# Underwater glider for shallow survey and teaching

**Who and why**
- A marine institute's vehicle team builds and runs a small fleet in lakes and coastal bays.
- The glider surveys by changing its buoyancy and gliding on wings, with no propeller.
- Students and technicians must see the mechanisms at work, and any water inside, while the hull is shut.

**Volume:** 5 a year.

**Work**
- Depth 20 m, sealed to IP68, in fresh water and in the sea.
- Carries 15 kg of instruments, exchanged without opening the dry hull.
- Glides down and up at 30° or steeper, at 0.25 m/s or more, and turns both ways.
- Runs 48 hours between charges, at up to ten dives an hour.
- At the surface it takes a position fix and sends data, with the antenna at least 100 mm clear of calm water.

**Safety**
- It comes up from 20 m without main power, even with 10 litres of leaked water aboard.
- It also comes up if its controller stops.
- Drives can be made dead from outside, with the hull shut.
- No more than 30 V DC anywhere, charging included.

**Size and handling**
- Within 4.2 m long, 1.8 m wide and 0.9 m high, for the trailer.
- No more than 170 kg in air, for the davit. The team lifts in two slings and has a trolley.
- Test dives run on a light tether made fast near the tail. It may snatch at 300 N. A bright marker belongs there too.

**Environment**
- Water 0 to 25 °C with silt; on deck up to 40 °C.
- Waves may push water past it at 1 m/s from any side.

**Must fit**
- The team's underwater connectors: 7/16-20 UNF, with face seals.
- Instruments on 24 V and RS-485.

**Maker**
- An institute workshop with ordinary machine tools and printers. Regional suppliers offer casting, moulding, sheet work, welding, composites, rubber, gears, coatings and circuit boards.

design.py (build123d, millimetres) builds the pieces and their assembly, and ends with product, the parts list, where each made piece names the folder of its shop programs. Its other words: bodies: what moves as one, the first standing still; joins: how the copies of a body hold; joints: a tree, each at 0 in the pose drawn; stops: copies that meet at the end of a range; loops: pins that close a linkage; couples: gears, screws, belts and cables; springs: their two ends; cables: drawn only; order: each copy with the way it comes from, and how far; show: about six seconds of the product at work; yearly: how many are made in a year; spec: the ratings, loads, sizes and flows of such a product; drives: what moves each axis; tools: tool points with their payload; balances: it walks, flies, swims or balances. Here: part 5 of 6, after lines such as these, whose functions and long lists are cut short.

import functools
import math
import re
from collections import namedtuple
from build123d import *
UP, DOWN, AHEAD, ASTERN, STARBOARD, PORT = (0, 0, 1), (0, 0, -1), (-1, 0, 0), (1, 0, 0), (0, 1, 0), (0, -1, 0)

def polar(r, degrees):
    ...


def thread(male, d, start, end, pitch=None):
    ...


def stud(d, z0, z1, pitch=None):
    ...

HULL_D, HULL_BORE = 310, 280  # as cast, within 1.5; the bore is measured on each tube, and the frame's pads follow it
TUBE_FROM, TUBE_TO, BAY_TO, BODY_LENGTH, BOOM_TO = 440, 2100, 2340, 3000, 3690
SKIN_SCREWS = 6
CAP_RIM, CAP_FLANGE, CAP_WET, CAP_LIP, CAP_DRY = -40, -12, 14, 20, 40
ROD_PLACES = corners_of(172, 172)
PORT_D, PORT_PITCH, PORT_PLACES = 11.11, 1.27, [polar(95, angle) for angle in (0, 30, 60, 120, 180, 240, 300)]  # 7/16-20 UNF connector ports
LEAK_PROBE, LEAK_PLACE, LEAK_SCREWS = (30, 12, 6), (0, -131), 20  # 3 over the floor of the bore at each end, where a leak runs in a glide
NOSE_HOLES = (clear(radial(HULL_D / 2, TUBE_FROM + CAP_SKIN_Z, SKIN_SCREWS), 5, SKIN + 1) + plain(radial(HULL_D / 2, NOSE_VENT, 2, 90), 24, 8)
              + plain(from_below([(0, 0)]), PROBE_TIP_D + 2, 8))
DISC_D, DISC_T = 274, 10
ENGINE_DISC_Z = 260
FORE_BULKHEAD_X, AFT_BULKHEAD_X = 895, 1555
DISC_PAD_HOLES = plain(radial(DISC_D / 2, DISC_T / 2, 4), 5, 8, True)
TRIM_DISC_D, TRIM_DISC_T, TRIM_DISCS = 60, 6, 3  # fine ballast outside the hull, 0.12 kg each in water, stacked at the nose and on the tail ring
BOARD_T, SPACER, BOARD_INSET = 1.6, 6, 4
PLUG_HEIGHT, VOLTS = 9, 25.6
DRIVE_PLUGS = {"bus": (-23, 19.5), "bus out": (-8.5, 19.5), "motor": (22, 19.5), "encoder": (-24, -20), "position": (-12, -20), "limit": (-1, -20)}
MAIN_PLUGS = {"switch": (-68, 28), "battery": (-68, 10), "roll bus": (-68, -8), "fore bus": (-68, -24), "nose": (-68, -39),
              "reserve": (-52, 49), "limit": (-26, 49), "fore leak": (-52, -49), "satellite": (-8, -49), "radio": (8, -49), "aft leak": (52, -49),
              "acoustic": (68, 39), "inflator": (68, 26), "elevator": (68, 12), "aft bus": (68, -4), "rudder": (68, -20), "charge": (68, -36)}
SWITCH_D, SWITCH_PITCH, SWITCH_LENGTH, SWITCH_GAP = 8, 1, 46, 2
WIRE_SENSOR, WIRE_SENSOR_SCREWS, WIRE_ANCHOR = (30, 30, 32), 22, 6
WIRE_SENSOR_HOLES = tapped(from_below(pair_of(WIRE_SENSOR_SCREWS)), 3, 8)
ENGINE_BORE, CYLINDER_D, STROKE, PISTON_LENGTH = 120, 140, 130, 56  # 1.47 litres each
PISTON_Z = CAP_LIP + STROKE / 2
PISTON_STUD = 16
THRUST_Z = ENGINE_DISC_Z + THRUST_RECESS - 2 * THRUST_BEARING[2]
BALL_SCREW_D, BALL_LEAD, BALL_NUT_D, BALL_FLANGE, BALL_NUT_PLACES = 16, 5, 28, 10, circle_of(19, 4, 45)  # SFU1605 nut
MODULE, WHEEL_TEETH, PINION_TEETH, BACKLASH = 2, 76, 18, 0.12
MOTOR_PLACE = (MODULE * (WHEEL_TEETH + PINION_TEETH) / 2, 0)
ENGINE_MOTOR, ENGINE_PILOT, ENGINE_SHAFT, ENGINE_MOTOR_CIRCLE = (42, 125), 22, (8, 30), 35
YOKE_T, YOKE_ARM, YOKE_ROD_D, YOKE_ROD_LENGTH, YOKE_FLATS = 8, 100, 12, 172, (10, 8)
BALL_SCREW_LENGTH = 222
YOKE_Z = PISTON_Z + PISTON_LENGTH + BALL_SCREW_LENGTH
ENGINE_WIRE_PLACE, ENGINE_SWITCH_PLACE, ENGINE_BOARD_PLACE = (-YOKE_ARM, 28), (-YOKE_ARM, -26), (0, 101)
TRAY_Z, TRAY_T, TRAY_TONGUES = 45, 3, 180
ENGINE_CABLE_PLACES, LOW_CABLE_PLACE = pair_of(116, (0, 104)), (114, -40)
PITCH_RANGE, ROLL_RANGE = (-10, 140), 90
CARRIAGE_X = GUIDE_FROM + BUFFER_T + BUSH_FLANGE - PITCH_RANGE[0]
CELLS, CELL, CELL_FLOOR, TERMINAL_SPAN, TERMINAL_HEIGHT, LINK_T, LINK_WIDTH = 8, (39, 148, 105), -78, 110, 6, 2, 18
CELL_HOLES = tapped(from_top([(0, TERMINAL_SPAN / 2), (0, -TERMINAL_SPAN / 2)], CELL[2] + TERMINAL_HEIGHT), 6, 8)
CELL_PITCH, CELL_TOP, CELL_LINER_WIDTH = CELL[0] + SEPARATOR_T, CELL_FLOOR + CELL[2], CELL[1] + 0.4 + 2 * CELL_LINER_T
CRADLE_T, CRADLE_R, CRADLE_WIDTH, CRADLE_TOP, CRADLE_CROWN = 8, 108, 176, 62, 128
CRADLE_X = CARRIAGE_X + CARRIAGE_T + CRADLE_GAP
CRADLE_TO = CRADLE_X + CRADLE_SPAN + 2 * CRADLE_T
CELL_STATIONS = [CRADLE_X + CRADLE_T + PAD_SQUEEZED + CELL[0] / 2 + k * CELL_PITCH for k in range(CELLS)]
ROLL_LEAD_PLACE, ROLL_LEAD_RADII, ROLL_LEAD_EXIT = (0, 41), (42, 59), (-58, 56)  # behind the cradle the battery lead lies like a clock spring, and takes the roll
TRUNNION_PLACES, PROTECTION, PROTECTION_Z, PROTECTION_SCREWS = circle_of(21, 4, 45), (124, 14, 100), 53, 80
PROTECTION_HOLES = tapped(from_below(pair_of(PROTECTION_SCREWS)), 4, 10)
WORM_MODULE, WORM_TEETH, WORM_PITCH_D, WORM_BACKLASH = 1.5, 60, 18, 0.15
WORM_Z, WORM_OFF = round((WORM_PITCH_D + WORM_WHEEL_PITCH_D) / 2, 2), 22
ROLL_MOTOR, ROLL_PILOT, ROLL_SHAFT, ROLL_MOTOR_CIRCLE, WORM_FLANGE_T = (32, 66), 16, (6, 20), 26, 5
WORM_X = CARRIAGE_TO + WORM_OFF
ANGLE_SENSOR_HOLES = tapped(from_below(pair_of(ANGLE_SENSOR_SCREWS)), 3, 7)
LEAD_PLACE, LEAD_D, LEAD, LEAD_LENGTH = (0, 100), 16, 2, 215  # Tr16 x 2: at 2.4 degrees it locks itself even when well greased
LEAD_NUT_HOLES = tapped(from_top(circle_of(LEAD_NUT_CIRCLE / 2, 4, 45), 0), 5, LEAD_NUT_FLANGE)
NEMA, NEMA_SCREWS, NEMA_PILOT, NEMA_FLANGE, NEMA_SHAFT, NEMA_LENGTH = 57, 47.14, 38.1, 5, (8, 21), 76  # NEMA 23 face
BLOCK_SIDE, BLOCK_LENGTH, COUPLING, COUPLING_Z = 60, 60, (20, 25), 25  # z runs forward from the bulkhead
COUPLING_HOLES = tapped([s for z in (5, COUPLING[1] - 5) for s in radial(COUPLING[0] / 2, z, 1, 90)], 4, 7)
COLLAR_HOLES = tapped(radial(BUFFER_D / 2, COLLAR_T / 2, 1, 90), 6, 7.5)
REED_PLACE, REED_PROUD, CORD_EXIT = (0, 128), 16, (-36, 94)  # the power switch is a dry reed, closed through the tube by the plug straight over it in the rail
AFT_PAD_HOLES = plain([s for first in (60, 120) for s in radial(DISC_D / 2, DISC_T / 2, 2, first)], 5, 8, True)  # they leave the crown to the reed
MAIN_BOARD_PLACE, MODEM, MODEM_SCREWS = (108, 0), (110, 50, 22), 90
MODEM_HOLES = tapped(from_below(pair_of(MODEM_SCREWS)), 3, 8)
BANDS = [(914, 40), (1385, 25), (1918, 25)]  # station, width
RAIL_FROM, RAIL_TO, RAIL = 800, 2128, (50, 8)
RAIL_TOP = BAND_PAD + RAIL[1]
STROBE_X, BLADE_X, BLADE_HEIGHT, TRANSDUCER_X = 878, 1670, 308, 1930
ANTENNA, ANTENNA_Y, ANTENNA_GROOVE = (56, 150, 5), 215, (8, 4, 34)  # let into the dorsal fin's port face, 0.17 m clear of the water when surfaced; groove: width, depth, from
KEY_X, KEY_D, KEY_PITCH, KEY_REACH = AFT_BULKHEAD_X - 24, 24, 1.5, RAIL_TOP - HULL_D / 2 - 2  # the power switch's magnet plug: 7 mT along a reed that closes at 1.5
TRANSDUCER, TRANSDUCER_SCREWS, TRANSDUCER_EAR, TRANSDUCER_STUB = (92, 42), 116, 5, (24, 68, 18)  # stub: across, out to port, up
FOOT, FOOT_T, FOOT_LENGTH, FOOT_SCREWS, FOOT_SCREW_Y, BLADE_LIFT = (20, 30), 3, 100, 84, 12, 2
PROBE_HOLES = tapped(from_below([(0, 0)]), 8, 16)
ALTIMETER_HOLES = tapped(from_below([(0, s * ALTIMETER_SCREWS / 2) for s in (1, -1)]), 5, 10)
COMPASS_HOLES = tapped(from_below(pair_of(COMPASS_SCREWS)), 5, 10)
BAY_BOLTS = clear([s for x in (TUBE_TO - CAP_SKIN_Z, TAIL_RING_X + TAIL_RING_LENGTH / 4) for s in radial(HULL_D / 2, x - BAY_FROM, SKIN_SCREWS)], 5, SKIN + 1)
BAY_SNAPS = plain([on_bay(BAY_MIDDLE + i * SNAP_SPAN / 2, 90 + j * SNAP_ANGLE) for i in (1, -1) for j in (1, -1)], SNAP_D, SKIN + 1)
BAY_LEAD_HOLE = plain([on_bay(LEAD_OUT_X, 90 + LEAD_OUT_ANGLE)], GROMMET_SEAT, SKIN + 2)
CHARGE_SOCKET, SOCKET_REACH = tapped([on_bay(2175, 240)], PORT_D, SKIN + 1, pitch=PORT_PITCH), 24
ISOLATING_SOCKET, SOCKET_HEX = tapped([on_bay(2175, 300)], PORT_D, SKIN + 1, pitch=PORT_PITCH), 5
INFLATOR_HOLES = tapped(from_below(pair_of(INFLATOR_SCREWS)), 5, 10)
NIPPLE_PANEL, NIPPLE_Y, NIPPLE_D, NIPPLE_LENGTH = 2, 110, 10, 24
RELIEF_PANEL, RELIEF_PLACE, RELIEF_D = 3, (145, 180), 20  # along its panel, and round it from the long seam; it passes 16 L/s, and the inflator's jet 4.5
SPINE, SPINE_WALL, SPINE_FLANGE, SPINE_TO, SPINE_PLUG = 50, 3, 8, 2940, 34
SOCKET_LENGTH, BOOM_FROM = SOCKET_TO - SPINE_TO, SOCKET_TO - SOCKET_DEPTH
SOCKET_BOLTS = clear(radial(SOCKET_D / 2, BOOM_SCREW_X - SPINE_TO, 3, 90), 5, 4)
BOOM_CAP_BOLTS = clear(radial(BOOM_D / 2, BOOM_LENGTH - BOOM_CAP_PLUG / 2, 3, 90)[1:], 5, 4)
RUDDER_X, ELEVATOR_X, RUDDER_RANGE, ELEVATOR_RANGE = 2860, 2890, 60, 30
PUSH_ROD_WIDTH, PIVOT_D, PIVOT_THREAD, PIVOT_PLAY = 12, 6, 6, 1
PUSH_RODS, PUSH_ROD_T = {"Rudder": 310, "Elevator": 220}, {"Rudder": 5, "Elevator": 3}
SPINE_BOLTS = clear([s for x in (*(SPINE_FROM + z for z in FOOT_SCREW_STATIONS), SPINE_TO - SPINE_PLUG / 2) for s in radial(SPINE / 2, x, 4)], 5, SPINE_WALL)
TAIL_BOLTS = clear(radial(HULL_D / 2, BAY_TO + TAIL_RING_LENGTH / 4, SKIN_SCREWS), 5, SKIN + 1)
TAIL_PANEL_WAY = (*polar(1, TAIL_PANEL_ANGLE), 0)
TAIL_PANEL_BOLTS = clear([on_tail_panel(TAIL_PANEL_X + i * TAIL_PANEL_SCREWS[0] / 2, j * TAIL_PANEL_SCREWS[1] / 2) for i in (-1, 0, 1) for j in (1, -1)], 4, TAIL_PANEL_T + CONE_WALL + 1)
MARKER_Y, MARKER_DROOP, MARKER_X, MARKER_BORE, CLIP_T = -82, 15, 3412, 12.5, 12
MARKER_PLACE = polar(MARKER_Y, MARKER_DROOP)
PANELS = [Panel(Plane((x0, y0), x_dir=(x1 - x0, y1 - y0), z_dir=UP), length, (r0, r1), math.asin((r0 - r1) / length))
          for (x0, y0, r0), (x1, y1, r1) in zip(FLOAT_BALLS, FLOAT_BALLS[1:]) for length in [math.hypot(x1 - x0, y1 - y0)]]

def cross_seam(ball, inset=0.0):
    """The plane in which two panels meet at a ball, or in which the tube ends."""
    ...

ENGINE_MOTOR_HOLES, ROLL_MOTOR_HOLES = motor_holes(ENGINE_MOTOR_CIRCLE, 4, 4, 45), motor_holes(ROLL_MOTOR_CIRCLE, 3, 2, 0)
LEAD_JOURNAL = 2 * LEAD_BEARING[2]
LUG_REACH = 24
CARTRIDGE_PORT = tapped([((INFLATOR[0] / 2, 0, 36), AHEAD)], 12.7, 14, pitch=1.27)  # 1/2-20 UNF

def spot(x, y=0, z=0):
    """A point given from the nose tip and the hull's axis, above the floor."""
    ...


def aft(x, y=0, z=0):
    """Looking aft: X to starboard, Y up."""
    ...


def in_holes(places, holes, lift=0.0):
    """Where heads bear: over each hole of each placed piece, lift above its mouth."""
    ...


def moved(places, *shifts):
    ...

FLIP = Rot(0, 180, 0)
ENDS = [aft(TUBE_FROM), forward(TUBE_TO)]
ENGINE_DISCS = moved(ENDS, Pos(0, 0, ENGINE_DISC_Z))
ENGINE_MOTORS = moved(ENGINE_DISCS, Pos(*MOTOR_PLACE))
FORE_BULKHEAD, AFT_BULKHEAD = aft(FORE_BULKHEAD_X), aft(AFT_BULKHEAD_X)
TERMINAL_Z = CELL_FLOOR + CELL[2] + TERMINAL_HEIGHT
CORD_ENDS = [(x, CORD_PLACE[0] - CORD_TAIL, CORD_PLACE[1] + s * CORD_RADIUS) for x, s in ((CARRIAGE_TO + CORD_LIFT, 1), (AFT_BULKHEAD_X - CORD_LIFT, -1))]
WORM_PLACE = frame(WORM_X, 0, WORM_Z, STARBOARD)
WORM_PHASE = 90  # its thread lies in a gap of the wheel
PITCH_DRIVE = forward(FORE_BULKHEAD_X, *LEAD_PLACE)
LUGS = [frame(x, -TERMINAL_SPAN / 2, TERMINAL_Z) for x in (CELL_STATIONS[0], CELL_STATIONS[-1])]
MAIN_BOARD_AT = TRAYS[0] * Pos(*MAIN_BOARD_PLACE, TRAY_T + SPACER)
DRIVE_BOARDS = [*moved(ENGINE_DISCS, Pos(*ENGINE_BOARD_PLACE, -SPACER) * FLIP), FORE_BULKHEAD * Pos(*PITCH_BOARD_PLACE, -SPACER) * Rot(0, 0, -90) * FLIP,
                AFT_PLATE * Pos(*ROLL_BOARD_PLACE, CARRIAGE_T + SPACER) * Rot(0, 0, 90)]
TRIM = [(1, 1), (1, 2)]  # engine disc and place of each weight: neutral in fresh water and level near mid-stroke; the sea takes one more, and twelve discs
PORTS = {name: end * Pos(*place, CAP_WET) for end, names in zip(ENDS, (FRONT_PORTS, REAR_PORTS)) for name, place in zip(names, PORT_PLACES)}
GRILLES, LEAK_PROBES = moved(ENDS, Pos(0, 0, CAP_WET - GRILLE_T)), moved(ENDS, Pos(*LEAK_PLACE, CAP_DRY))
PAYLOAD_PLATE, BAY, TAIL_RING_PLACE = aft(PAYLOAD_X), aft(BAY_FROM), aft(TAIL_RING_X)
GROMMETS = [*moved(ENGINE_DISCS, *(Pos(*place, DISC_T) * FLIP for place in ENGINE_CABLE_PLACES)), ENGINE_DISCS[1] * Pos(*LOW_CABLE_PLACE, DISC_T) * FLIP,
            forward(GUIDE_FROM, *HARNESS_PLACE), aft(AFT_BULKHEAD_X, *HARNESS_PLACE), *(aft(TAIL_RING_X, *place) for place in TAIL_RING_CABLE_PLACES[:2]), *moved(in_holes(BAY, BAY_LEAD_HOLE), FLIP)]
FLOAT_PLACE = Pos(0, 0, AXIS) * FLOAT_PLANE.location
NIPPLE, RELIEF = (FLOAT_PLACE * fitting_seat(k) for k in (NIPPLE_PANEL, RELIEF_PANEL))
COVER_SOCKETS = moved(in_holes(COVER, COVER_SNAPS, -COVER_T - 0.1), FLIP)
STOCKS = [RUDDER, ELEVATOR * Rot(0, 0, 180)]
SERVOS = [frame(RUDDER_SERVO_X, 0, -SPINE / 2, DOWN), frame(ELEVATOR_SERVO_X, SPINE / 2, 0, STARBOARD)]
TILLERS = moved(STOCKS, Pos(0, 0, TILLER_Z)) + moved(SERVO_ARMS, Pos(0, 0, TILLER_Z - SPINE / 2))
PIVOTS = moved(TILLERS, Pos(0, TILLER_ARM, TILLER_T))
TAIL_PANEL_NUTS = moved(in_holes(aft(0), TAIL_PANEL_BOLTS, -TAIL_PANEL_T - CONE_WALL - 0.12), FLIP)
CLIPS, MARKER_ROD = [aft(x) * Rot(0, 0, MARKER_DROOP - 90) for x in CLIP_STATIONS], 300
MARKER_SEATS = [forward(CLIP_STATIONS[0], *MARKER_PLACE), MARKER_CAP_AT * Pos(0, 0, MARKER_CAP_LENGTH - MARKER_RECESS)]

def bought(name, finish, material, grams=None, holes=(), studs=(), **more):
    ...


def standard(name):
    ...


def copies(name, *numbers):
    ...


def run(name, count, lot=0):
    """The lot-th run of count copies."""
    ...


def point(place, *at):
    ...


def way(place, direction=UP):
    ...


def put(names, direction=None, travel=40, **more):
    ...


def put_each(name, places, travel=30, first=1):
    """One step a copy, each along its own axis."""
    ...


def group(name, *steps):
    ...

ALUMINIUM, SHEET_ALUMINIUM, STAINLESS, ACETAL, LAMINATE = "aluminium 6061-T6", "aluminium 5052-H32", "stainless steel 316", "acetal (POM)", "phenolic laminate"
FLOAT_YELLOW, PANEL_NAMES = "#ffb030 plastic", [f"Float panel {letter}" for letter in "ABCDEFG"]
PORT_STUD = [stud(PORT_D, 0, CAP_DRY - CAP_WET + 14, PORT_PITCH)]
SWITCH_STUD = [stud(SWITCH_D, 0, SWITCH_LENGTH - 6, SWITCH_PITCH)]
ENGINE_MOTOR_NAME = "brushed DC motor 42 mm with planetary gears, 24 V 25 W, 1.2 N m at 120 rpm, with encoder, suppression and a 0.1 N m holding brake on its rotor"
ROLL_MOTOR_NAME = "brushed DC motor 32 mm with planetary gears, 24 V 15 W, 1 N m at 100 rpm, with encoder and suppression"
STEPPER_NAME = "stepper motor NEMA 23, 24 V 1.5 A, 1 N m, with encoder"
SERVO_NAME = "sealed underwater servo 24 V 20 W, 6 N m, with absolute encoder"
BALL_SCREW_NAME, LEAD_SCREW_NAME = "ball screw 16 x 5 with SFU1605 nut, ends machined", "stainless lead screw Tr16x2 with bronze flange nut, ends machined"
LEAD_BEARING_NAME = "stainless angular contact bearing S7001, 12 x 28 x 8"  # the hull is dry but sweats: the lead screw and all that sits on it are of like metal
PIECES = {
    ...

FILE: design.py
    "Bracket sleeve": bought("compression limiter 9 x 12 x 12", "stainless steel", STAINLESS, 5),
    "Marker rod": standard(f"ROD M8x{MARKER_ROD}"),
    "Roll stop pin": standard("ISO2338 8x16"), "Wheel pin": standard("ISO2338 5x30"), "Fin pin": standard("ISO2338 3x16"),
    "Wing dowel": bought("grooved pin ISO 8740, 6 x 24", "stainless steel", STAINLESS, 5),
    "Band disc springs": bought("stack of 12 disc springs DIN 2093 A 12.5, stainless, 12 free, 600 N", "stainless steel", STAINLESS, 6),
    "Lanyard washer": bought("large washer ISO 7093, 4.3 x 12 x 1", "stainless steel", STAINLESS, 1),
    "Marker washer": bought("large washer ISO 7093, 8.4 x 24 x 2", "stainless steel", STAINLESS, 6),
    "Grommet": bought("split flanged grommet for a 22 hole", "black rubber", "rubber EPDM", 3),
    "Sensor magnet": {"bought": "MAGNET 6x3"},
    "Cap O-ring": bought("ORING 275x5.33", "black rubber", "rubber NBR"),
    "Cylinder O-ring": bought("ORING 127x5.33", "black rubber", "rubber NBR"),
    "Piston O-ring": bought("ORING 110.5x5.33", "black rubber", "rubber NBR"),
    "Piston wiper": bought("piston wiper ring 120 x 112 x 5, polyurethane", "#2f7fc0 plastic", "TPU", 8),
    "Piston guide ring": bought("PTFE piston guide band 9.7 x 1.5, cut to length", "brown plastic", "PTFE", 11, flexible=True),
    "Bonded seal": bought("bonded seal washer M8, stainless and NBR", "stainless steel", STAINLESS, 1),
    "Bulkhead connector": bought("wet-mate bulkhead connector 7/16-20 with face seal, mating plug, and a keyed socket at its dry end", "brass", "brass", 75, studs=PORT_STUD),
    "Coaxial connector": bought("50 ohm coaxial bulkhead connector 7/16-20, to 3 GHz, with face seal, sealed plug, and an SMA socket at its dry end", "brass", "brass", 70, studs=PORT_STUD),
    "Charge socket": bought("wet-mate socket 7/16-20, 4 pins, 10 A, with its sealing cap", "black plastic", "brass", 45, studs=[stud(PORT_D, 0, -SOCKET_REACH, PORT_PITCH)]),
    "Isolating socket": bought("wet-mate socket 7/16-20, 2 pins, 5 A, moulded into the inflator's lead", "black plastic", "brass", 45, studs=[stud(PORT_D, 0, -SOCKET_REACH, PORT_PITCH)]),
    "Isolating plug": bought("wet-mate shorting plug, 2 pins, with locking sleeve, red", "#c8302c plastic", "TPU", 20),
    "Instrument converter": bought("DC/DC converter 30 W, 9 to 36 V in, 24 V 1.25 A out, 51 x 26 x 10", "black paint", "aluminium", 30),
    "Retractile cord": bought("retractile PUR cord, 4 x 1.5 mm2 and a screened pair, 60 closed, 300 drawn out", "red rubber", "TPU", 95),
    "Cord clip": bought("nylon P-clip for 8 mm cable", "white plastic", "PA6", 1),
    "Relief valve": bought("hull relief valve 35 kPa, 7/16-20 with face seal", "brass", STAINLESS, 70, studs=PORT_STUD),
    "Depth sensor": bought("pressure sensor 10 bar, 24 V CAN, 7/16-20 with face seal", "brass", STAINLESS, 60, studs=PORT_STUD),
    "Vent plug": bought("vacuum vent plug 7/16-20 with face seal", "brass", STAINLESS, 50, studs=PORT_STUD),
    "Power switch": bought("reed switch M8x1, 100 V 0.5 A, 10 to 15 AT, normally open: the power and stop switch", "black plastic", "PA6", 6, studs=SWITCH_STUD),
    "Power switch plug": bought("screw plug M24x1.5 with a potted 20 x 15 neodymium magnet N42, the key of the power switch", "black plastic", ACETAL, 50, studs=[stud(KEY_D, 0, -KEY_REACH, KEY_PITCH)]),
    "Anode": bought("zinc disc anode 36 x 12", "zinc", "zinc", 80),
    "Ball screw": bought(BALL_SCREW_NAME, "steel", "steel", 350, studs=[stud(12, 0, -PISTON_STUD), stud(8, BALL_SCREW_LENGTH + YOKE_T - 0.5, BALL_SCREW_LENGTH + 20)]),
    "Ball nut": bought(BALL_SCREW_NAME, "steel", "steel", 190),
    "Nut bearing inner ring": bought("ball bearing 6910, 50 x 72 x 12", "steel", "steel", 50),
    "Nut bearing outer ring": bought("ball bearing 6910, 50 x 72 x 12", "steel", "steel", 80),
    "Lead bearing inner ring": bought(LEAD_BEARING_NAME, "stainless steel", "stainless steel 420", 7),
    "Lead bearing outer ring": bought(LEAD_BEARING_NAME, "stainless steel", "stainless steel 420", 15),
    **{f"Roll bearing {side} ring": {"bought": "BEARING 6004"} for side in ("inner", "outer")},
    **{f"Worm bearing {side} ring": {"bought": "BEARING 6901"} for side in ("inner", "outer")},
    "Engine motor": bought(ENGINE_MOTOR_NAME, "dark grey paint", "steel", 760, ENGINE_MOTOR_HOLES),
    "Engine motor shaft": bought(ENGINE_MOTOR_NAME, "steel", "steel", 16),
    "Roll motor": bought(ROLL_MOTOR_NAME, "dark grey paint", "steel", 260, ROLL_MOTOR_HOLES),
    "Roll motor shaft": bought(ROLL_MOTOR_NAME, "steel", "steel", 7),
    "Pitch stepper": bought(STEPPER_NAME, "black paint", "steel", 740),
    "Pitch stepper shaft": bought(STEPPER_NAME, "steel", "steel", 13),
    "Coupling": bought("set-screw jaw coupling 20 x 25 with stainless hubs, bores 8, 3 N m", "stainless steel", STAINLESS, 42, COUPLING_HOLES),
    "Lead screw": bought(LEAD_SCREW_NAME, "stainless steel", STAINLESS, 300, studs=[stud(12, LEAD_JOURNAL, COUPLING_Z - 1, 1)]),
    "Lead nut": bought(LEAD_SCREW_NAME, "bronze", "bronze", 150, LEAD_NUT_HOLES),
    "Bearing nut": bought("stainless bearing lock nut M12x1", "stainless steel", STAINLESS, 8, studs=[thread(False, 12, (0, 0, 0), (0, 0, 7), 1)]),
    "Stop collar": bought("shaft collar DIN 705, 16 x 28 x 12", "stainless steel", STAINLESS, 38, COLLAR_HOLES),
    "Draw-wire position sensor": bought("draw-wire potentiometer 250 mm, 5 kohm", "black plastic", "ABS", 45, WIRE_SENSOR_HOLES),
    "Wire anchor": bought("crimp terminal with M3 stud for 0.6 mm wire rope", "stainless steel", STAINLESS, 1, studs=[stud(3, 0, -6)]),
    "Limit switch": bought("inductive limit switch M8x1, 4 mm on any metal, 10 to 30 V, NPN", "chrome", STAINLESS, 14, studs=SWITCH_STUD),
    "Leak probe": bought("leak sensor pad 30 x 12, 3.3 V", "black plastic", "ABS", 4),
    "Roll encoder": bought("magnetic absolute encoder 36 mm, 3.3 V analogue", "black plastic", "ABS", 20, ANGLE_SENSOR_HOLES),
    "Battery cell": bought("LiFePO4 prismatic cell 3.2 V 70 Ah, 148 x 39 x 105", "#3b82d6 plastic", "aluminium", 1420, CELL_HOLES),
    "Cable lug": bought("crimp ring terminal M6 for 2.5 mm2", "tin", "copper", 4),
    "Battery protection": bought("battery protection unit (BMS) 8S 15 A with thermistor, balancer and fuse", "#77747a paint", "aluminium", 280, PROTECTION_HOLES),
    "Reserve pack": bought("LiFePO4 battery pack 12.8 V 6 Ah with protection and thermistor", "#1478b4 plastic", "PVC", 620),
    "Satellite modem": bought("satellite modem with GPS receiver, 5 V 1 W", "dark grey paint", "aluminium", 170, MODEM_HOLES),
    "Radio modem": bought("radio modem 868 MHz, 5 V 1 W", "grey paint", "aluminium", 150, MODEM_HOLES),
    "Board spacer": bought("nylon spacer 3.2 x 6 x 6", "white plastic", "PA6", 0.2),
    "CTD probe": bought("sealed conductivity and temperature probe, 24 V RS-485", "stainless steel", "titanium", 520, PROBE_HOLES),
    "Altimeter": bought("sealed echo altimeter 500 kHz, 24 V RS-485", "black plastic", ACETAL, 210, ALTIMETER_HOLES),
    "Compass": bought("potted compass and tilt sensor, 24 V RS-485", "black plastic", ACETAL, 80, COMPASS_HOLES),
    "Acoustic modem": bought("sealed acoustic modem 24 V RS-485", "#47474c plastic", "TPU", 480),
    "Strobe": bought("sealed recovery strobe with its own cell, M8 stud", "white plastic", "PC", 30, studs=[stud(8, 0, -RAIL[1])]),
    "Inflator": bought("sealed solenoid gas inflator 10 to 30 V, 16 W, with a 0.6 mm jet", "black plastic", ACETAL, 260, INFLATOR_HOLES + CARTRIDGE_PORT),
    "Gas cartridge": bought("CO2 cartridge 95 g, 1/2-20", "zinc steel", "zinc plated steel", 420, studs=[stud(12.7, 0, -12, 1.27)]),
    "Seam tape": bought("weldable seam tape for inflatables, polyurethane on nylon, 30 x 0.3, from the roll", FLOAT_YELLOW, "fabric", 40),
    "Hose nipple": bought("weld-in flanged hose nipple for inflatables, for 6 mm hose", "black plastic", "TPU", 3),
    "Float relief valve": bought("weld-in flanged over-pressure valve for inflatables, 16 bore, 20 kPa", "black plastic", "TPU", 9),
    "Edge trim": bought("rubber U channel for 4 mm sheet, cut to length", "black rubber", "rubber EPDM", 12),
    "Snap stud": bought("marine press stud, stud half", "stainless steel", STAINLESS, 2),
    "Snap socket": bought("marine press stud, socket half", "black paint", STAINLESS, 2),
    "Servo": bought(SERVO_NAME, "black plastic", "aluminium", 230),
    "Servo output": bought(SERVO_NAME, "stainless steel", STAINLESS, 22),
    **{f"{name} pivot screw": bought(f"low-head shoulder screw {PIVOT_D} x {t + PIVOT_PLAY}, M5, with thread lock", "stainless steel", STAINLESS, 3, studs=[stud(5, 0, -PIVOT_THREAD)])
       for name, t in PUSH_ROD_T.items()},
    "Antenna": bought("potted flat antenna 150 x 56 x 5 with two 50 ohm feeds: GPS and satellite, and 868 MHz", "#1c1c1e paint", "FR4", 60),
    "Fin beacon": bought("sealed fin-mount satellite beacon 18 x 120 with its own cell and wet switch", "black plastic", "ABS", 45),
    "Recovery beacon": bought("sealed radio beacon 36 x 110 with its own cell, M6 stud", "black plastic", "ABS", 150, studs=[stud(6, 0, -12)]),
}

# Bodies, joints and drives
BODIES, JOINTS, COUPLES, STOPS, DRIVES, JOINS = {"hull": ["Front clear tube-1"]}, [], [], [], [], []


def joint(name, kind, on, at, axis, members, span=None):
    BODIES[name] = members
    JOINTS.append({"name": name, "type": kind, "on": on, "moves": name, "at": list(at), "axis": list(axis), **({"range": list(span)} if span else {})})


def join(how, firsts, seconds):
    """Each of the first copies to its share of the second."""
    JOINS.extend([first, seconds[k * len(seconds) // len(firsts)], how] for k, first in enumerate(firsts))


for k, (name, end, cap) in enumerate(zip(("fore", "aft"), ENDS, ("Front cap-1", "Rear cap-1"))):
    one = lambda *names: [f"{piece}-{k + 1}" for piece in names]
    joint(f"{name} piston", "slide", "hull", point(end, 0, 0, PISTON_Z), way(end),
          one("Piston", "Piston wiper", "Piston guide ring", "Ball screw", "Yoke", "Yoke nut", "Wire anchor") + run("Piston O-ring", 2, k), (-STROKE / 2, STROKE / 2))
    joint(f"{name} nut", "hinge", "hull", point(end, 0, 0, THRUST_Z), way(end),
          one("Nut sleeve", "Ball nut", "Sleeve ring", "Engine wheel") + run("Nut bearing inner ring", 2, k) + run("Ball nut screw", 4, k) + run("Wheel screw", 4, k))
    joint(f"{name} motor", "hinge", "hull", point(ENGINE_MOTORS[k]), way(end), one("Engine motor shaft", "Engine pinion", "Pinion set screw"))
    COUPLES += [{"follows": f"{name} nut", "drive": f"{name} piston", "ratio": -360 / BALL_LEAD, "between": one("Ball nut", "Ball screw"), "unit": True},
                {"follows": f"{name} motor", "drive": f"{name} nut", "ratio": -WHEEL_TEETH / PINION_TEETH, "between": one("Engine pinion", "Engine wheel")}]
    STOPS += [{"joint": f"{name} piston", "at": -STROKE / 2, "between": [*one("Piston"), cap]}, {"joint": f"{name} piston", "at": STROKE / 2, "between": one("Piston", "Cylinder head")}]
    DRIVES.append({"joint": f"{name} piston", "by": one("Engine motor", "Engine motor shaft"), "rated": 4500, "peak": 5400, "speed": 2.3, "brake": True})

joint("pitch", "slide", "hull", spot(CARRIAGE_X, *ROD_PLACES[2]), ASTERN,
      ["Carriage front plate-1", "Carriage aft plate-1", "Lead nut-1", "Worm bracket-1", "Roll motor-1", "Sensor plate-1", "Roll encoder-1", "Drive board-4", "Wire anchor-3", "Cord clip-1", "Cord clip screw-1",
       *run("Lead nut screw", 4), *run("Guide bush", 4), *run("Carriage tie", 3), *run("Carriage screw", 6), *run("Roll stop pin", 2), *run("Roll bearing outer ring", 2),
       *run("Worm bracket screw", 4), *run("Worm bearing outer ring", 2), *run("Worm flange", 2), *run("Worm flange screw", 8), *run("Roll motor screw", 2),
       "Lead fence-1", *run("Fence screw", 3), *run("Sensor screw", 4), *run("Board spacer", 4, 3), *run("Board screw", 4, 3)], PITCH_RANGE)
joint("pitch screw", "hinge", "hull", point(PITCH_DRIVE), ASTERN, ["Lead screw-1", "Bearing nut-1", "Coupling-1", "Pitch stepper shaft-1", *run("Coupling set screw", 2), *run("Lead bearing inner ring", 2)])
joint("roll", "hinge", "pitch", spot(CRADLE_X), ASTERN,
      ["Keel-1", "Trunnion-1", "Drive trunnion-1", "Battery protection-1", "Worm wheel-1", "Wheel pin-1", "Sensor magnet-1", "Roll stop pin-3", *run("Cradle plate", 2),
       *run("Cradle tie", 2), *run("Cradle screw", 8), *run("Trunnion screw", 8), *run("Roll bearing inner ring", 2), *run("Cell pad", 2), *run("Battery cell", CELLS),
       *run("Cell link", CELLS - 1), *run("Cable lug", 2), *run("Terminal screw", 2 * CELLS), *run("Protection screw", 2), "Cell liner-1", "Terminal cover-1",
       *run("Cell separator", CELLS - 1), *run("Cell bar", 2), *run("Bar pad", 2), *run("Cell bar screw", 4), *run("Terminal cover screw", 6)], (-ROLL_RANGE, ROLL_RANGE))
joint("worm", "hinge", "pitch", point(WORM_PLACE), STARBOARD, ["Worm-1", "Roll motor shaft-1", "Worm set screw-1", *run("Worm bearing inner ring", 2)])
COUPLES += [{"follows": "pitch screw", "drive": "pitch", "ratio": -360 / LEAD, "between": ["Lead screw-1", "Lead nut-1"], "unit": True},
            {"follows": "worm", "drive": "roll", "ratio": WORM_TEETH, "between": ["Worm-1", "Worm wheel-1"]}]
STOPS += [{"joint": "pitch", "at": PITCH_RANGE[0], "between": ["Guide bush-1", "Buffer-1"]}, {"joint": "pitch", "at": PITCH_RANGE[1], "between": ["Guide bush-3", "Buffer-3"]}]
DRIVES += [{"joint": "pitch", "by": ["Pitch stepper-1", "Pitch stepper shaft-1"], "rated": 400, "peak": 550, "speed": 8},
           {"joint": "roll", "by": ["Roll motor-1", "Roll motor shaft-1"], "rated": 20, "peak": 26, "speed": 10}]
LOOPS = []
for k, (name, span, blades) in enumerate((("rudder", RUDDER_RANGE, ["Rudder-1", "Fin pin-1"]), ("elevator", ELEVATOR_RANGE, [*run("Elevator", 2), "Fin pin-2", "Fin pin-3"]))):
    axis, title = way(STOCKS[k]), name.title()
    joint(name, "hinge", "hull", point(STOCKS[k]), axis, [f"{title} stock-1", f"{title} pivot screw-1", *(f"{piece}-{k + 1}" for piece in ("Stock hub", "Tiller", "Tiller set screw")), *blades], (-span, span))
    joint(f"{name} servo", "hinge", "hull", point(SERVOS[k]), axis, [f"Servo output-{k + 1}", f"Servo set screw-{k + 1}", f"Tiller-{k + 3}", f"{title} pivot screw-2"])
    joint(f"{name} rod", "hinge", name, point(PIVOTS[k]), axis, [f"{title} rod-1"])
    LOOPS.append({"between": [f"{name} rod", f"{name} servo"], "at": point(PIVOTS[k + 2]), "axis": axis})
    DRIVES.append({"joint": name, "by": [f"Servo-{k + 1}", f"Servo output-{k + 1}"], "rated": 5, "peak": 6, "speed": 30})

join("press", run("Frame pad", 16), [*run("Engine disc", 2), "Fore bulkhead-1", "Aft bulkhead-1"])
join("press", run("Grommet", 10), [*copies("Engine disc", 1, 1, 2, 2, 2), "Fore bulkhead-1", "Aft bulkhead-1", *copies("Tail ring", 1, 1), "Bay ring-1"])
join("press", copies("Grommet", 6, 7), ["Harness tube-1"])
join("snap", run("Guide bush", 4), ["Carriage front plate-1", "Carriage aft plate-1"])
join("press", run("Stock bush", 4), ["Spine-1"])
join("press", run("Roll stop pin", 3), ["Carriage front plate-1", "Carriage front plate-1", "Cradle plate-1"])
join("press", run("Nut bearing inner ring", 4), run("Nut sleeve", 2))
join("press", run("Roll bearing inner ring", 2), ["Trunnion-1", "Drive trunnion-1"])
join("press", run("Worm bearing inner ring", 2), ["Worm-1"])
join("press", ["Wheel pin-1"], ["Drive trunnion-1"])
join("press", run("Fin pin", 3), ["Rudder stock-1", "Elevator stock-1", "Elevator stock-1"])
join("press", run("Wing dowel", 2), ["Starboard bracket-1", "Port bracket-1"])
join("press", run("Buffer", 4), copies("Guide rod", 3, 4, 3, 4))
join("press", ["Nose foam-1"], ["CTD probe-1"])
join("crimp", run("Snap stud", 4), ["Bay ring-1"])
join("crimp", run("Snap socket", 4), ["Float cover-1"])
join("clamp", ["Front band-1", *run("Rear band", 2)], ["Front liner-1", *run("Rear liner", 2)])
join("clamp", ["Front liner-1", *run("Rear liner", 2)], ["Front clear tube-1", *copies("Rear clear tube", 1, 1)])  # the band does the clamping, and its liner only passes that on
join("clamp", run("Marker clip", 2), ["Boom-1"])
join("glue", ["Edge trim-1"], ["Bay ring-1"])
join("clamp", ["Cord clip-2"], ["Retractile cord-1"])
join("glue", ["Rear clear tube-1"], ["Front clear tube-1"])  # two-part acrylic cement on turned faces; the tube is annealed whole before its bands go on
join("glue", ["Boom plug-1"], ["Boom-1"])
join("glue", ["Antenna-1"], ["Dorsal fin-1"])
join("glue", ["Instrument converter-1"], ["Main board-1"])  # bedded in silicone, and soldered by its pins
join("press", ["Isolating plug-1"], ["Isolating socket-1"])
FLOAT_PANELS = [f"{name}-1" for name in PANEL_NAMES]
join("weld", FLOAT_PANELS, ["Seam tape-1"])
join("weld", ["Port float tip-1", "Starboard float tip-1", "Hose nipple-1", "Float relief valve-1"], [FLOAT_PANELS[k] for k in (0, -1, NIPPLE_PANEL, RELIEF_PANEL)])
join("weld", ["Float strap-1"], [FLOAT_PANELS[NIPPLE_PANEL]])  # this only keeps the loop from wandering
join("glue", run("Cell separator", CELLS - 1), run("Battery cell", CELLS - 1))
join("glue", run("Bar pad", 2), run("Cell bar", 2))
join("glue", ["Cell liner-1"], ["Keel-1"])
join("glue", run("Tube cushion", 2), ["Front cap-1", "Rear cap-1"])
join("glue", run("Cell pad", 2), run("Cradle plate", 2))
join("glue", ["Reserve plate-1", "Reserve pack-1"], ["Reserve pad-1"])
join("glue", ["Sensor magnet-1"], ["Drive trunnion-1"])


# Order of assembly
def board_steps(k, name, direction):
    return [put(run("Board spacer", 4, k), direction, 20), put(name, direction, 30), put(run("Board screw", 4, k), direction, 20)]


def bearing(name, k):
    return [f"{name} inner ring-{k}", f"{name} outer ring-{k}"]


def engine_steps(k):
    inward, outward, n, side = way(ENDS[k]), way(ENDS[k], DOWN), k + 1, way(ENDS[k], (1, 0, 0))
    weights = [j + 1 for j, (end, _) in enumerate(TRIM) if end == k]
    return [
        group(f"piston {n}", put(f"Piston-{n}"), put(f"Piston guide ring-{n}", in_place="opened"), put(f"Piston O-ring-{2 * n - 1}", outward), put(f"Piston O-ring-{2 * n}", inward),
              put(f"Piston wiper-{n}", outward)),
        group(f"spindle {n}", put(f"Nut sleeve-{n}"), put(bearing("Nut bearing", 2 * n - 1), inward, 50), put(bearing("Nut bearing", 2 * n), inward),
              put([f"Ball screw-{n}", f"Ball nut-{n}"], outward, 200), put(run("Ball nut screw", 4, k), outward, 25), put(f"Cylinder head-{n}", outward, 160),
              put(f"@piston {n}", outward), put(f"Cylinder-{n}", outward, 200), put(f"Cylinder O-ring-{n}", outward)),
        group(f"yoke {n}", put(f"Yoke-{n}"), put(f"Wire anchor-{n}", outward, 15)),
        group(f"engine {n}", put(f"Engine disc-{n}"), *put_each("Frame pad", in_holes(ENGINE_DISCS[k], DISC_PAD_HOLES), 15, 4 * k + 1), put(run("Grommet", 2, k) + ["Grommet-5"] * k, inward, 15),
              put(f"Yoke rod-{n}", inward), put(f"Yoke rod screw-{n}", outward), put(f"Draw-wire position sensor-{n}", outward), put(run("Wire sensor screw", 2, k), inward, 20),
              put(f"Limit switch-{n}", outward, 50), put(f"Switch nut-{n}", inward), put([f"Engine motor-{n}", f"Engine motor shaft-{n}"], outward), put(run("Engine motor screw", 4, k), inward, 20),
              *board_steps(k, f"Drive board-{n}", outward), put(f"@spindle {n}", outward, 140), put(run("Head screw", 4, k), inward, 70), put(f"Sleeve ring-{n}", inward, 130),
              put(f"Engine wheel-{n}", inward, 130), put(run("Wheel screw", 4, k), inward, 25), put(f"Engine pinion-{n}", inward), put(f"Pinion set screw-{n}", side, 15),
              put(f"@yoke {n}", inward, 100), put(f"Yoke nut-{n}", inward, 20), *([put(copies("Trim weight", *weights), outward), put(copies("Weight screw", *weights), inward)] if weights else [])),
    ]


def cap_steps(k, cap, fittings):
    inward, outward = way(ENDS[k]), way(ENDS[k], DOWN)
    return group(cap.lower(), put(f"{cap}-1"), put(f"Tube cushion-{k + 1}", inward, 50), put(f"Cap O-ring-{2 * k + 1}", inward), put(f"Cap O-ring-{2 * k + 2}", inward), put(fittings, outward, 50),
                 put(f"Grille-{k + 1}", outward, 60), put(run("Grille screw", 4, k), outward, 15), put(f"Anode-{k + 1}", outward), put(f"Anode screw-{k + 1}", outward),
                 put(f"Leak probe-{k + 1}", inward), put(run("Leak probe screw", 2, k), inward, 15))


def panel_way(k, length=1):
    return way(FLOAT_PLACE, PANELS[k].plane.x_dir * length)


def trim_steps(stacks, direction):
    """The discs of some stacks, a layer at a time, and their screws."""
    return [*(put([f"Trim disc-{TRIM_DISCS * j + k + 1}" for j in stacks], direction) for k in range(TRIM_DISCS)), put([f"Trim disc screw-{j + 1}" for j in stacks], direction)]


ORDER = [
    group("cradle end 1", put("Cradle plate-1"), put("Trunnion-1", AHEAD), put(run("Trunnion screw", 4), ASTERN, 20), put("Roll stop pin-3", AHEAD, 20)),
    group("cradle end 2", put("Cradle plate-2"), put("Drive trunnion-1", ASTERN), put(run("Trunnion screw", 4, 1), AHEAD, 20), put("Sensor magnet-1", ASTERN, 10)),
    group("cells", put("Battery cell-1"), *(put(name, ASTERN) for k in range(1, CELLS) for name in (f"Cell separator-{k}", f"Battery cell-{k + 1}")),
          put(run("Cell link", CELLS - 1) + run("Cable lug", 2), UP, 20), put(run("Terminal screw", 2 * CELLS), UP, 15)),
    *(group(f"cell bar {k}", put(f"Cell bar-{k}"), put(f"Bar pad-{k}", DOWN, 15)) for k in (1, 2)),
    group("cradle", put("@cradle end 1"), put(["Keel-1", *run("Cradle tie", 2)], ASTERN), put(run("Cradle screw", 4), AHEAD, 20), put("Cell liner-1", UP, 90), put("Cell pad-1", ASTERN, 330),
          put("@cells", ASTERN, 330), put("Cell pad-2", ASTERN), put("@cradle end 2", ASTERN), put(run("Cradle screw", 4, 1), ASTERN, 20), put("@cell bar 1", UP), put("@cell bar 2", UP),
          put(run("Cell bar screw", 2), AHEAD, 25), put(run("Cell bar screw", 2, 1), ASTERN, 25), put("Terminal cover-1", UP), put(run("Terminal cover screw", 6), UP, 15),
          put("Battery protection-1", UP), put(run("Protection screw", 2), AHEAD, 20), put(bearing("Roll bearing", 1), AHEAD), put(bearing("Roll bearing", 2), ASTERN, 70)),

    group("roll motor", put("Worm flange-1"), put(["Roll motor-1", "Roll motor shaft-1"], STARBOARD), put(run("Roll motor screw", 2), PORT, 15)),
    group("worm drive", put("Worm bracket-1"), put("Worm-1", STARBOARD, 90), put(bearing("Worm bearing", 1), STARBOARD, 15), put(bearing("Worm bearing", 2), PORT, 15),
          put("Worm flange-2", PORT), put(run("Worm flange screw", 4, 1), PORT, 15), put("@roll motor", STARBOARD), put(run("Worm flange screw", 4), STARBOARD, 15),
          put("Worm set screw-1", way(WORM_PLACE * Rot(0, 0, WORM_PHASE), (1, 0, 0)), 15)),
    group("roll sensor", put("Sensor plate-1"), put("Roll encoder-1", ASTERN), put(run("Sensor screw", 2), AHEAD, 15)),
    group("carriage end", put("Carriage aft plate-1"), put(run("Guide bush", 2, 1), ASTERN), put("Lead fence-1", AHEAD, 20), put(run("Fence screw", 3), ASTERN, 25)),
    group("carriage", put("Carriage front plate-1"), put("Wire anchor-3", AHEAD, 15), put(run("Guide bush", 2), AHEAD), put(run("Roll stop pin", 2), ASTERN, 20), put(run("Carriage tie", 3), ASTERN),
          put(run("Carriage screw", 3), AHEAD), put("@cradle", ASTERN, 400), put("@carriage end", ASTERN, 70), put(run("Carriage screw", 3, 1), ASTERN), put("Worm wheel-1", ASTERN, 50), put("Wheel pin-1", STARBOARD),
          put("@worm drive", UP), put(run("Worm bracket screw", 4), ASTERN, 45), put("@roll sensor", ASTERN), put(run("Sensor screw", 2, 1), ASTERN, 15), *board_steps(3, "Drive board-4", ASTERN)),
    group("main board", put("Main board-1"), put("Instrument converter-1", UP, 15)),
    group("lower tray", put("Tray-2"), put(["Satellite modem-1", "Radio modem-1"], DOWN), put(run("Modem screw", 4), UP, 15)),
    group("aft bulkhead", put("Aft bulkhead-1"), *put_each("Frame pad", in_holes(AFT_BULKHEAD, AFT_PAD_HOLES), 15, 13), put("Grommet-7", AHEAD, 15),
          put("Power switch-1", ASTERN, 50), put("Switch nut-5", AHEAD, 20), put("Reserve pack-1", AHEAD),
          put("Reserve pad-1", AHEAD), put("Reserve plate-1", AHEAD), put(run("Reserve pack screw", 4), AHEAD, 95), put("Limit switch-4", AHEAD, 50), put("Switch nut-4", AHEAD, 25),
          put("Tray-1", ASTERN), put("@lower tray", ASTERN), put(run("Tray screw", 4), ASTERN, 15), *board_steps(4, "@main board", UP)),
    *engine_steps(0), *engine_steps(1),
    cap_steps(0, "Front cap", [*run("Bulkhead connector", 4), "Relief valve-1", "Depth sensor-1", "Vent plug-1"]),
    cap_steps(1, "Rear cap", [*copies("Bulkhead connector", 5, 6, 7, 8, 9), *run("Coaxial connector", 2)]),
    group("payload", put("Payload plate-1"), put(["Altimeter-1", "Compass-1"], ASTERN), put(run("Nose sensor screw", 4), AHEAD, 20), put("CTD probe-1", AHEAD), put("Payload plate screw-4", ASTERN),
          put(run("Nose weight", 4), ASTERN), put(run("Nose weight screw", 4), AHEAD, 25), *trim_steps(range(4), ASTERN)),
    group("tail", put("Tail ring-1"), put(copies("Grommet", 8, 9), AHEAD, 15), *trim_steps((4, 5), AHEAD), put("Inflator-1", AHEAD), put(run("Inflator screw", 2), ASTERN, 20),
          put("Gas cartridge-1", STARBOARD, 20), put("Spine foot-1", ASTERN), put(run("Tail ring screw", 4), ASTERN, 20)),
    group("spine", put("Spine-1"), *put_each("Stock bush", moved(STOCKS, Pos(), FLIP), 15), put("Boom socket-1", ASTERN), *put_each("Spine screw", in_holes(aft(0), SPINE_BOLTS[8:]), 15, 9),
          *(step for k, (n, title) in enumerate(((1, "Rudder"), (2, "Elevator"))) for out in [way(STOCKS[k])] for step in (
              put(f"Stock hub-{n}", way(STOCKS[k], DOWN), 75), put([f"Servo-{n}", f"Servo output-{n}"], out, 45), put(run("Servo screw with thread lock", 4, k), out, 15),
              put(copies("Tiller", n, n + 2), out, 15), put(f"Servo set screw-{n}", way(TILLERS[k + 2], (0, -1, 0)), 15), put(f"{title} rod-1", out, 15), put(run(f"{title} pivot screw", 2), out, 15)))),
    group("tail cone", put("Tail cone-1"), put("Tail panel-1", way(aft(0), TAIL_PANEL_WAY), 30), *put_each("Tail panel screw", in_holes(aft(0), TAIL_PANEL_BOLTS), 20),
          *put_each("Tail panel nut", TAIL_PANEL_NUTS, 15)),
    group("boom tip", put("Boom cap-1"), put("Recovery beacon-1", AHEAD, 20)),
    group("marker", put("Marker rod-1"), put("Marker sleeve-1", AHEAD, 260), put("Marker float-1", AHEAD, 260), put("Marker reel-1", AHEAD, 160), put("Marker clip-1", AHEAD),
          put("Marker clip-2", ASTERN, 90), put("Marker cap sleeve-1", ASTERN, 80), put("Marker cap-1", ASTERN, 80), *put_each("Marker washer", MARKER_SEATS, 20), *put_each("Marker nut", MARKER_SEATS, 20)),
    group("boom", put("Boom-1"), put("Boom plug-1", AHEAD, 120), put("@boom tip", ASTERN, 150), *put_each("Boom cap screw", in_holes(aft(BOOM_FROM), BOOM_CAP_BOLTS), 15),
          put("@marker", AHEAD, 740), put(run("Clip screw", 2), way(CLIPS[0], (0, 1, 0)))),
    group("port float end", put(FLOAT_PANELS[0]), put("Port float tip-1", panel_way(0), 260)),
    group("starboard float end", put(FLOAT_PANELS[-1]), put("Starboard float tip-1", panel_way(-1, -1), 200)),
    group("float middle", put(FLOAT_PANELS[NIPPLE_PANEL]), put("Hose nipple-1", path=[way(NIPPLE, (0, 0, -40)), panel_way(NIPPLE_PANEL, 160)])),
    group("float shoulder", put(FLOAT_PANELS[RELIEF_PANEL]), put("Float relief valve-1", path=[way(RELIEF, (0, 0, -20)), panel_way(RELIEF_PANEL, -180)])),
    group("float", put("@port float end"),
          *(put(name, way(FLOAT_PLACE, cross_seam(k).z_dir), 30) for k, name in enumerate((FLOAT_PANELS[1], "@float middle", "@float shoulder", *FLOAT_PANELS[4:6], "@starboard float end"), 1)),
          put("Seam tape-1", in_place="wound"), put("Float strap-1", in_place="wound")),
    group("cover", put("Float cover-1"), *put_each("Snap socket", COVER_SOCKETS, 10), put("Lanyard-1", UP), put("Cover screw-1", DOWN, 15), put("Lanyard washer-2", UP, 15),
          put("Lanyard nut-1", UP, 15)),
    group("dorsal fin", put("Dorsal fin-1"), put("Antenna-1", PORT, 15), put("Fin foot-1", STARBOARD), put("Fin foot-2", PORT), put(run("Dorsal fin bolt", 2), STARBOARD), put(run("Dorsal fin nut", 2), PORT, 15),
          put("Fin beacon-1", UP, 15), put(run("Fin beacon screw", 2), UP, 25)),
    *(group(f"band {k}", put(name), put(strip, ASTERN, 50)) for k, (name, strip) in enumerate((("Front band-1", "Front liner-1"), ("Rear band-1", "Rear liner-1"), ("Rear band-2", "Rear liner-2")), 1)),
    group("hull tube", put("Front clear tube-1"), put("Rear clear tube-1", ASTERN, 30), *(put(f"@band {k}", ASTERN, TUBE_TO - x) for k, (x, _) in enumerate(BANDS, 1)),
          put("Top rail-1", UP), put(run("Rail screw", 3), UP), put(run("Band disc springs", 3), STARBOARD), put(run("Band clamp screw", 3), STARBOARD)),
    # frame
    put("Fore bulkhead-1"), *put_each("Frame pad", in_holes(FORE_BULKHEAD, DISC_PAD_HOLES), 15, 9), put("Draw-wire position sensor-3", AHEAD), put(run("Wire sensor screw", 2, 2), ASTERN, 20),
    put("Grommet-6", ASTERN, 15), put("Limit switch-3", AHEAD, 50), put("Switch nut-3", ASTERN, 20), *board_steps(2, "Drive board-3", AHEAD), put(["Lead screw-1", "Lead nut-1"], ASTERN, 50), put(bearing("Lead bearing", 1), AHEAD),
    put(bearing("Lead bearing", 2), AHEAD), put("Bearing nut-1", AHEAD), put("Coupling-1", AHEAD), put("Coupling set screw-1", UP, 10),
    put("Pitch block-1", AHEAD, 60), put(run("Pitch block screw", 4), ASTERN, 20),
    put(["Pitch stepper-1", "Pitch stepper shaft-1"], AHEAD), put(run("Stepper screw", 4), AHEAD, 15), put("Coupling set screw-2", UP, 30),
    put(run("Guide rod", 4), ASTERN), put(run("Fore post", 4), AHEAD),
    put(run("Buffer", 2), ASTERN, 690), put("@carriage", ASTERN, 680), put(run("Lead nut screw", 4), ASTERN), put(run("Buffer", 2, 1), ASTERN, 130), put(run("Stop collar", 2), ASTERN, 120), put(run("Collar set screw", 2), UP, 10),
    put("Retractile cord-1", ASTERN, 60), put("Cord clip-1", ASTERN, 20), put("Cord clip screw-1", ASTERN, 15), put("Cord guide-1", ASTERN, 270),
    put("Harness tube-1", ASTERN, 680), put("@aft bulkhead", ASTERN, 140), put("Cord guide screw-1", ASTERN, 25),
    put("Cord clip-2", path=[[0, -40, 0], [0, 0, 100]]), put("Cord clip screw-2", path=[[-15, 0, 0], [0, -40, 0], [0, 0, 100]]),
    put(run("Aft post", 4), ASTERN), put("@engine 1", AHEAD, 220), put(run("End post", 4), AHEAD), put("@engine 2", ASTERN, 220), put(run("End post", 4, 1), ASTERN),
    # pressure hull: the rear cap is wired while the frame is bare; the tube then slides on from ahead, its fork finding the key before the seals grip,
    # and the front cap's three leads have slack to be plugged in outside it
    put("@rear cap", ASTERN, 70), put(run("Bonded seal", 4, 1), ASTERN), put(run("Cap bolt", 4, 1), ASTERN, 45), put("Rail key-1", UP, 20), put(run("Rail key screw", 2), UP, 25), put("@hull tube", AHEAD, 1700),
    put("@front cap", AHEAD, 70), put(run("Bonded seal", 4), AHEAD), put(run("Cap bolt", 4), AHEAD, 45),
    # nose
    put(run("Nose post", 3), AHEAD), put("@payload", AHEAD, 60), put(run("Payload plate screw", 3), AHEAD), put("Nose foam-1", AHEAD, 260), put("Nose cone-1", AHEAD, 470),
    *put_each("Nose cone screw with thread lock", in_holes(aft(0), NOSE_HOLES[:SKIN_SCREWS]), 15),
    # float bay and tail
    put("Bay ring-1", ASTERN), *put_each("Charge socket", in_holes(BAY, CHARGE_SOCKET)), *put_each("Isolating socket", in_holes(BAY, ISOLATING_SOCKET)), *put_each("Snap stud", in_holes(BAY, BAY_SNAPS), 10),
    *put_each("Grommet", in_holes(BAY, BAY_LEAD_HOLE), 15, 10), put("Edge trim-1", path=[[-15, 0, 0], [0, 0, 100]]), put("@tail", ASTERN, 140), *put_each("Bay ring screw", in_holes(BAY, BAY_BOLTS), 15),
    put("@spine", ASTERN, 70), *put_each("Spine screw", in_holes(aft(0), SPINE_BOLTS[:8]), 15), put("@tail cone", ASTERN, 760), *put_each("Tail cone screw with thread lock", in_holes(aft(0), TAIL_BOLTS), 15),
    put("Rudder stock-1", DOWN, 120), put("Elevator stock-1", STARBOARD, 220), put("Tiller set screw-1", way(TILLERS[0], (0, -1, 0)), 70), put("Tiller set screw-2", way(TILLERS[1], (0, -1, 0)), 60),
    put("Rudder-1", DOWN, 90), put("Fin pin-1", STARBOARD, 20), put("Elevator-1", STARBOARD, 90), put("Elevator-2", PORT, 90), put(copies("Fin pin", 2, 3), UP, 20),
    put("@boom", ASTERN, 110), *put_each("Boom screw", in_holes(aft(SPINE_TO), SOCKET_BOLTS), 20),
    put("@cover", STARBOARD), put("Lanyard washer-1", STARBOARD, 15), put("Lanyard screw-1", STARBOARD, 15),
    put("@float", path=[[-20, 0, 0], [0, 150, 260], [0, 420, 260]]), put("Strap clamp-1", path=[[-20, 0, 0], [0, -160, 0], [0, 0, 40]]), put(run("Strap screw", 2), path=[[-30, 0, 0], [0, -260, 0]]),
    # wings, and what the rail carries
    *(step for k, (name, side) in enumerate((("Starboard bracket-1", STARBOARD), ("Port bracket-1", PORT)))
      for step in (put(name, side), *(put(run(part, 2, k), side, 60) for part in ("Bracket sleeve", "Bracket washer", "Bracket screw")))),
    put(run("Wing dowel", 2), DOWN), put(run("Wing", 2), DOWN), put(run("Wing bolt", 4), DOWN),
    put(["Strobe-1", "Acoustic modem-1", "Power switch plug-1"], UP), put("@dorsal fin", UP), put(run("Rail fitting screw", 6), UP, 20),
    *put_each("Isolating plug", in_holes(BAY, ISOLATING_SOCKET, SOCKET_HEX)),
]

# Electrics
#   25.6 V, 10 A: eight cells, protection unit, retractile cord, "battery" plug, fuse and switch on the main board. The switch is gated by a dry reed: taking the magnet plug
#     out of the rail cuts every drive, on deck or afloat. Only while it is dived does the controller hold the switch on; if the reed opens then, it pumps out and comes up.
#     Both chargers plug into the socket under the bay, whose pins are dead behind diodes.
#     The 24 V rails are the battery's own 20 to 29 V, so each unit on them is ordered for 18 to 30 V. Only "nose" is held at 24 V, by the converter on the main board.
#   24 V and CAN, a 3 A fuse to each branch: "fore bus" to the pitch board, the fore engine's and the depth sensor, "roll bus" through the cord, "aft bus".
#     Each drive board has two bridges, limited to 0.8 A for roll, or with their links set to 1.5 A for the engines and the stepper.
#     Engine boards: motor on bridge A, brake on B, motor encoder, draw-wire sensor, limit switch. Pitch board: the stepper's two phases, its encoder,
#     draw-wire sensor, forward limit switch. Roll board: motor on bridge A, motor encoder, absolute encoder. The aft limit switch goes to the main board.
#   24 V and RS-485, a fuse and a transceiver to each: "nose" (CTD, compass, altimeter, a spare port for the payload), "acoustic", "rudder" and "elevator" servos.
#   12.8 V, 3 A: the reserve pack keeps up the 5 V modems, the 3.3 V controller with its memory card and two leak probes, and the float's inflator.
#     The reed only starts this rail: it latches itself on, whatever the reed or the controller do, until the operator shuts it down by radio with the magnet plug out.
#     The inflator has its own fuse and a high-side switch; a timer on its own regulator fires it when the controller has been silent for a minute.
#     Its lead runs through the isolating plug under the bay. The controller refuses to dive unless a test current of 10 mA passes through plug and solenoid.
#     The test source is held to 1 V: several volts could drive that current through sea water in an empty socket.
#   Two 50 ohm coaxes, 0.8 dB each, join the modems to the antenna in the dorsal fin, each through its own coaxial connector.
#   Each pin-out has a plug of its own, so that no lead fits where it would do harm: battery VH 2, reserve pack XT30, motors VH 4, chargers XH 5, 24 V with a data pair XH 4,
#     limit switches XH 3, inflator XH 2, 3.3 V sensors PH 3, reed PH 2; PH 4 is the encoder's on a drive board, and the modems' on the main board.
#   Leads pass the carriage in the harness tube, and are tied to the frame on both sides of each grommet; ties, and the plugs on the boards, are left out
def leg(body, d, corners):
    """Straight runs on one body, their corners rounded to over three diameters."""
    corners = [Vector(c) for c in corners]
    runs = [(b - a).normalized() for a, b in zip(corners, corners[1:])]
    through = [(corners[0], runs[0])]
    for corner, before, after in zip(corners[1:], runs, runs[1:]):
        reach = 3.3 * d * math.tan(math.radians(before.get_angle(after)) / 2)
        through += [(corner - before * reach, before), (corner + after * reach, after)]
    return [[body, [round(v, 2) for v in at], [round(v, 4) for v in onward]] for at, onward in [*through, (corners[-1], runs[-1])]]


def cable(d, *legs, colour="black"):
    """A leg is a list of corners on the hull, or (body, corners); between two legs the cable hangs free."""
    legs = [part if isinstance(part, tuple) else ("hull", part) for part in legs]
    return {"d": d, "finish": f"{colour} rubber", "through": [place for body, corners in legs for place in leg(body, d, corners)]}


def spots(*corners):
    return [spot(*corner) for corner in corners]


def on(place, *corners):
    return [point(place, *corner) for corner in corners]


def rise(board, plugs, name, height):
    """From a plug straight off its board."""
    return on(board, *((*plugs[name], BOARD_T + PLUG_HEIGHT + z) for z in (0, height)))


def from_main(name, height):
    return rise(MAIN_BOARD_AT, MAIN_PLUGS, name, height)


def from_drive(k, name, height):
    return rise(DRIVE_BOARDS[k], DRIVE_PLUGS, name, height)


def round_tray(name, *onward):
    """From a plug on a long edge of the main board, out and down past the upper tray's edge."""
    x, side = from_main(name, 0)[0][0], math.copysign(1, MAIN_PLUGS[name][1])
    return from_main(name, 26) + spots((x, side * 106, 55), *((x + dx, y, z) for dx, y, z in onward))


def to_port(name, height=24):
    """Down onto the dry end of a fitting in a cap."""
    return on(PORTS[name], *((0, 0, CAP_DRY - CAP_WET + 14 + z) for z in (height, 0)))


def from_port(name, reach=36):
    return on(PORTS[name], *((0, 0, -42 - z) for z in (0, reach)))


def to_leak_probe(k):
    return on(LEAK_PROBES[k], *((0, 0, LEAK_PROBE[2] + z) for z in (18, 0)))


def low_way(shift, to):
    """Through the low window of the aft engine disc, toward the cap."""
    return on(ENDS[1], *((LOW_CABLE_PLACE[0] + shift[0], LOW_CABLE_PLACE[1] + shift[1], z) for z in (ENGINE_DISC_Z + 42, to)))


def service_loop(x):
    """A fold beside the fore cylinder, which lets the front cap stand 150 off."""
    return on(ENDS[0], (x, 48, 180), (x, -48, 180), (x, -48, 132), (x, 48, 132), (x, 48, 84), (x, -45, 84))


def through_disc(k, side, shift, to):
    """Through one of the two upper windows of an engine disc, toward the cap."""
    x, y = ENGINE_CABLE_PLACES[side < 0]
    return on(ENDS[k], *((x + shift[0], y + shift[1], z) for z in (ENGINE_DISC_Z + 45, to)))


def lead_out(port, shift, r):
    """From a port in the rear cap up through the bay ring's grommet, to radius r."""
    start = from_port(port, 0)[0]
    radially = on(GROMMETS[-1], *((*shift, HULL_D / 2 - radius) for radius in (118, r)))
    return [start, [radially[0][0], *start[1:]], *radially]


def shifted(corners, *by):
    return [[a + b for a, b in zip(corner, by)] for corner in corners]


ENGINE_CABLES = [lead for k, end in enumerate(ENDS) for lead in (
    cable(4, from_drive(k, "motor", 40) + on(end, (30, 88, 165), (78, 45, 140), (MOTOR_PLACE[0], -4, 104), (MOTOR_PLACE[0], -4, ENGINE_DISC_Z - ENGINE_MOTOR[1])), colour="red"),
    cable(3, from_drive(k, "encoder", 38) + on(end, (68, 48, 150), (MOTOR_PLACE[0] - 6, 6, 110), (MOTOR_PLACE[0] - 6, 6, ENGINE_DISC_Z - ENGINE_MOTOR[1])), colour="white"),
    cable(3, from_drive(k, "position", 28) + on(end, (-45, 72, 205), (*ENGINE_WIRE_PLACE, 205), (*ENGINE_WIRE_PLACE, ENGINE_DISC_Z - WIRE_SENSOR[2])), colour="grey"),
    cable(3, from_drive(k, "limit", 14) + on(end, (-45, 68, 222), (-78, 18, 218), (*ENGINE_SWITCH_PLACE, 225), (*ENGINE_SWITCH_PLACE, YOKE_Z - STROKE / 2 - SWITCH_GAP - SWITCH_LENGTH))))]
BMS_X, STEPPER_X = CRADLE_X + CRADLE_T + PROTECTION[2], FORE_BULKHEAD_X - BLOCK_LENGTH - NEMA_LENGTH + 10
PAST_WORM = spots((WORM_X + 32, -62, 44), (WORM_X + 32, 60, 44), (WORM_X + 40, 104, WORM_Z), (WORM_X + ROLL_MOTOR[0] / 2 - 2, 104, WORM_Z))
COIL_X, COIL_STEPS, CORD_FORE, CORD_AFT = CRADLE_TO + 7, 20, *CORD_ENDS
ROLL_COIL = spots(*((COIL_X, *polar(ROLL_LEAD_RADII[0] + (ROLL_LEAD_RADII[1] - ROLL_LEAD_RADII[0]) * k / COIL_STEPS, 60 - 30 * k)) for k in range(COIL_STEPS + 1)))
ANTENNA_FOOT, STUB_END = RAIL_TOP + BLADE_LIFT + ANTENNA_Y - ANTENNA[1] / 2, (TRANSDUCER_X, -TRANSDUCER_STUB[1], RAIL_TOP + TRANSDUCER_STUB[2])
TETHER = on(aft(MARKER_X, *MARKER_PLACE), *((*polar(34.2, 150 - 30 * k), 31 - k / 2) for k in range(33)))
MODEM_X, MODEM_Z = AFT_BULKHEAD_X + DISC_T + MAIN_BOARD_PLACE[0] + MODEM[0] / 2, -TRAY_Z - TRAY_T - MODEM[2] / 2
CABLES = [
    # battery
    cable(4, ("roll", on(LUGS[0], (0, LUG_REACH, 3), (0, 44, 2)) + spots((BMS_X + 30, -12, 34), (BMS_X + 30, 14, PROTECTION_Z), (BMS_X, 14, PROTECTION_Z))), colour="red"),
    cable(4, ("roll", on(LUGS[1], (0, LUG_REACH, 3), (0, 42, 3)) + spots((BMS_X + 50, -22, PROTECTION_Z), (BMS_X, -22, PROTECTION_Z)))),
    *(cable(1.2, ("roll", spots((x + CELL_PITCH / 2, side * (TERMINAL_SPAN - LINK_WIDTH) / 2, TERMINAL_Z + 1), (x + CELL_PITCH / 2, side * (28 - k), TERMINAL_Z - 2),
                                (BMS_X - 6, side * (28 - k), TERMINAL_Z - 2), (BMS_X - 6, side * (28 - k), PROTECTION_Z - PROTECTION[1] / 2))), colour="white")
      for k, x in enumerate(CELL_STATIONS[:-1]) for side in [(-1) ** k]),
    cable(6, ("roll", spots((BMS_X, -5, PROTECTION_Z), (BMS_X + 60, -5, PROTECTION_Z), (CRADLE_TO - 60, -5, ROLL_LEAD_PLACE[1]), (COIL_X, -5, ROLL_LEAD_PLACE[1])) + ROLL_COIL[:2]),
          ("pitch", ROLL_COIL[3:] + spots((COIL_X, -59, 42), (CORD_FORE[0], -59, 70), (CORD_FORE[0], -59, 100), (CORD_FORE[0], -30, CORD_FORE[2]), CORD_FORE)), colour="red"),
    cable(6, spots(CORD_AFT, (CORD_AFT[0], -38, CORD_AFT[2]), (CORD_AFT[0] + 34, -38, CORD_AFT[2])) + from_main("battery", 30)[::-1], colour="red"),
    cable(3, from_main("switch", 50) + spots((AFT_BULKHEAD_X + 48, *REED_PLACE), (AFT_BULKHEAD_X - REED_PROUD + SWITCH_LENGTH, *REED_PLACE)), colour="red"),
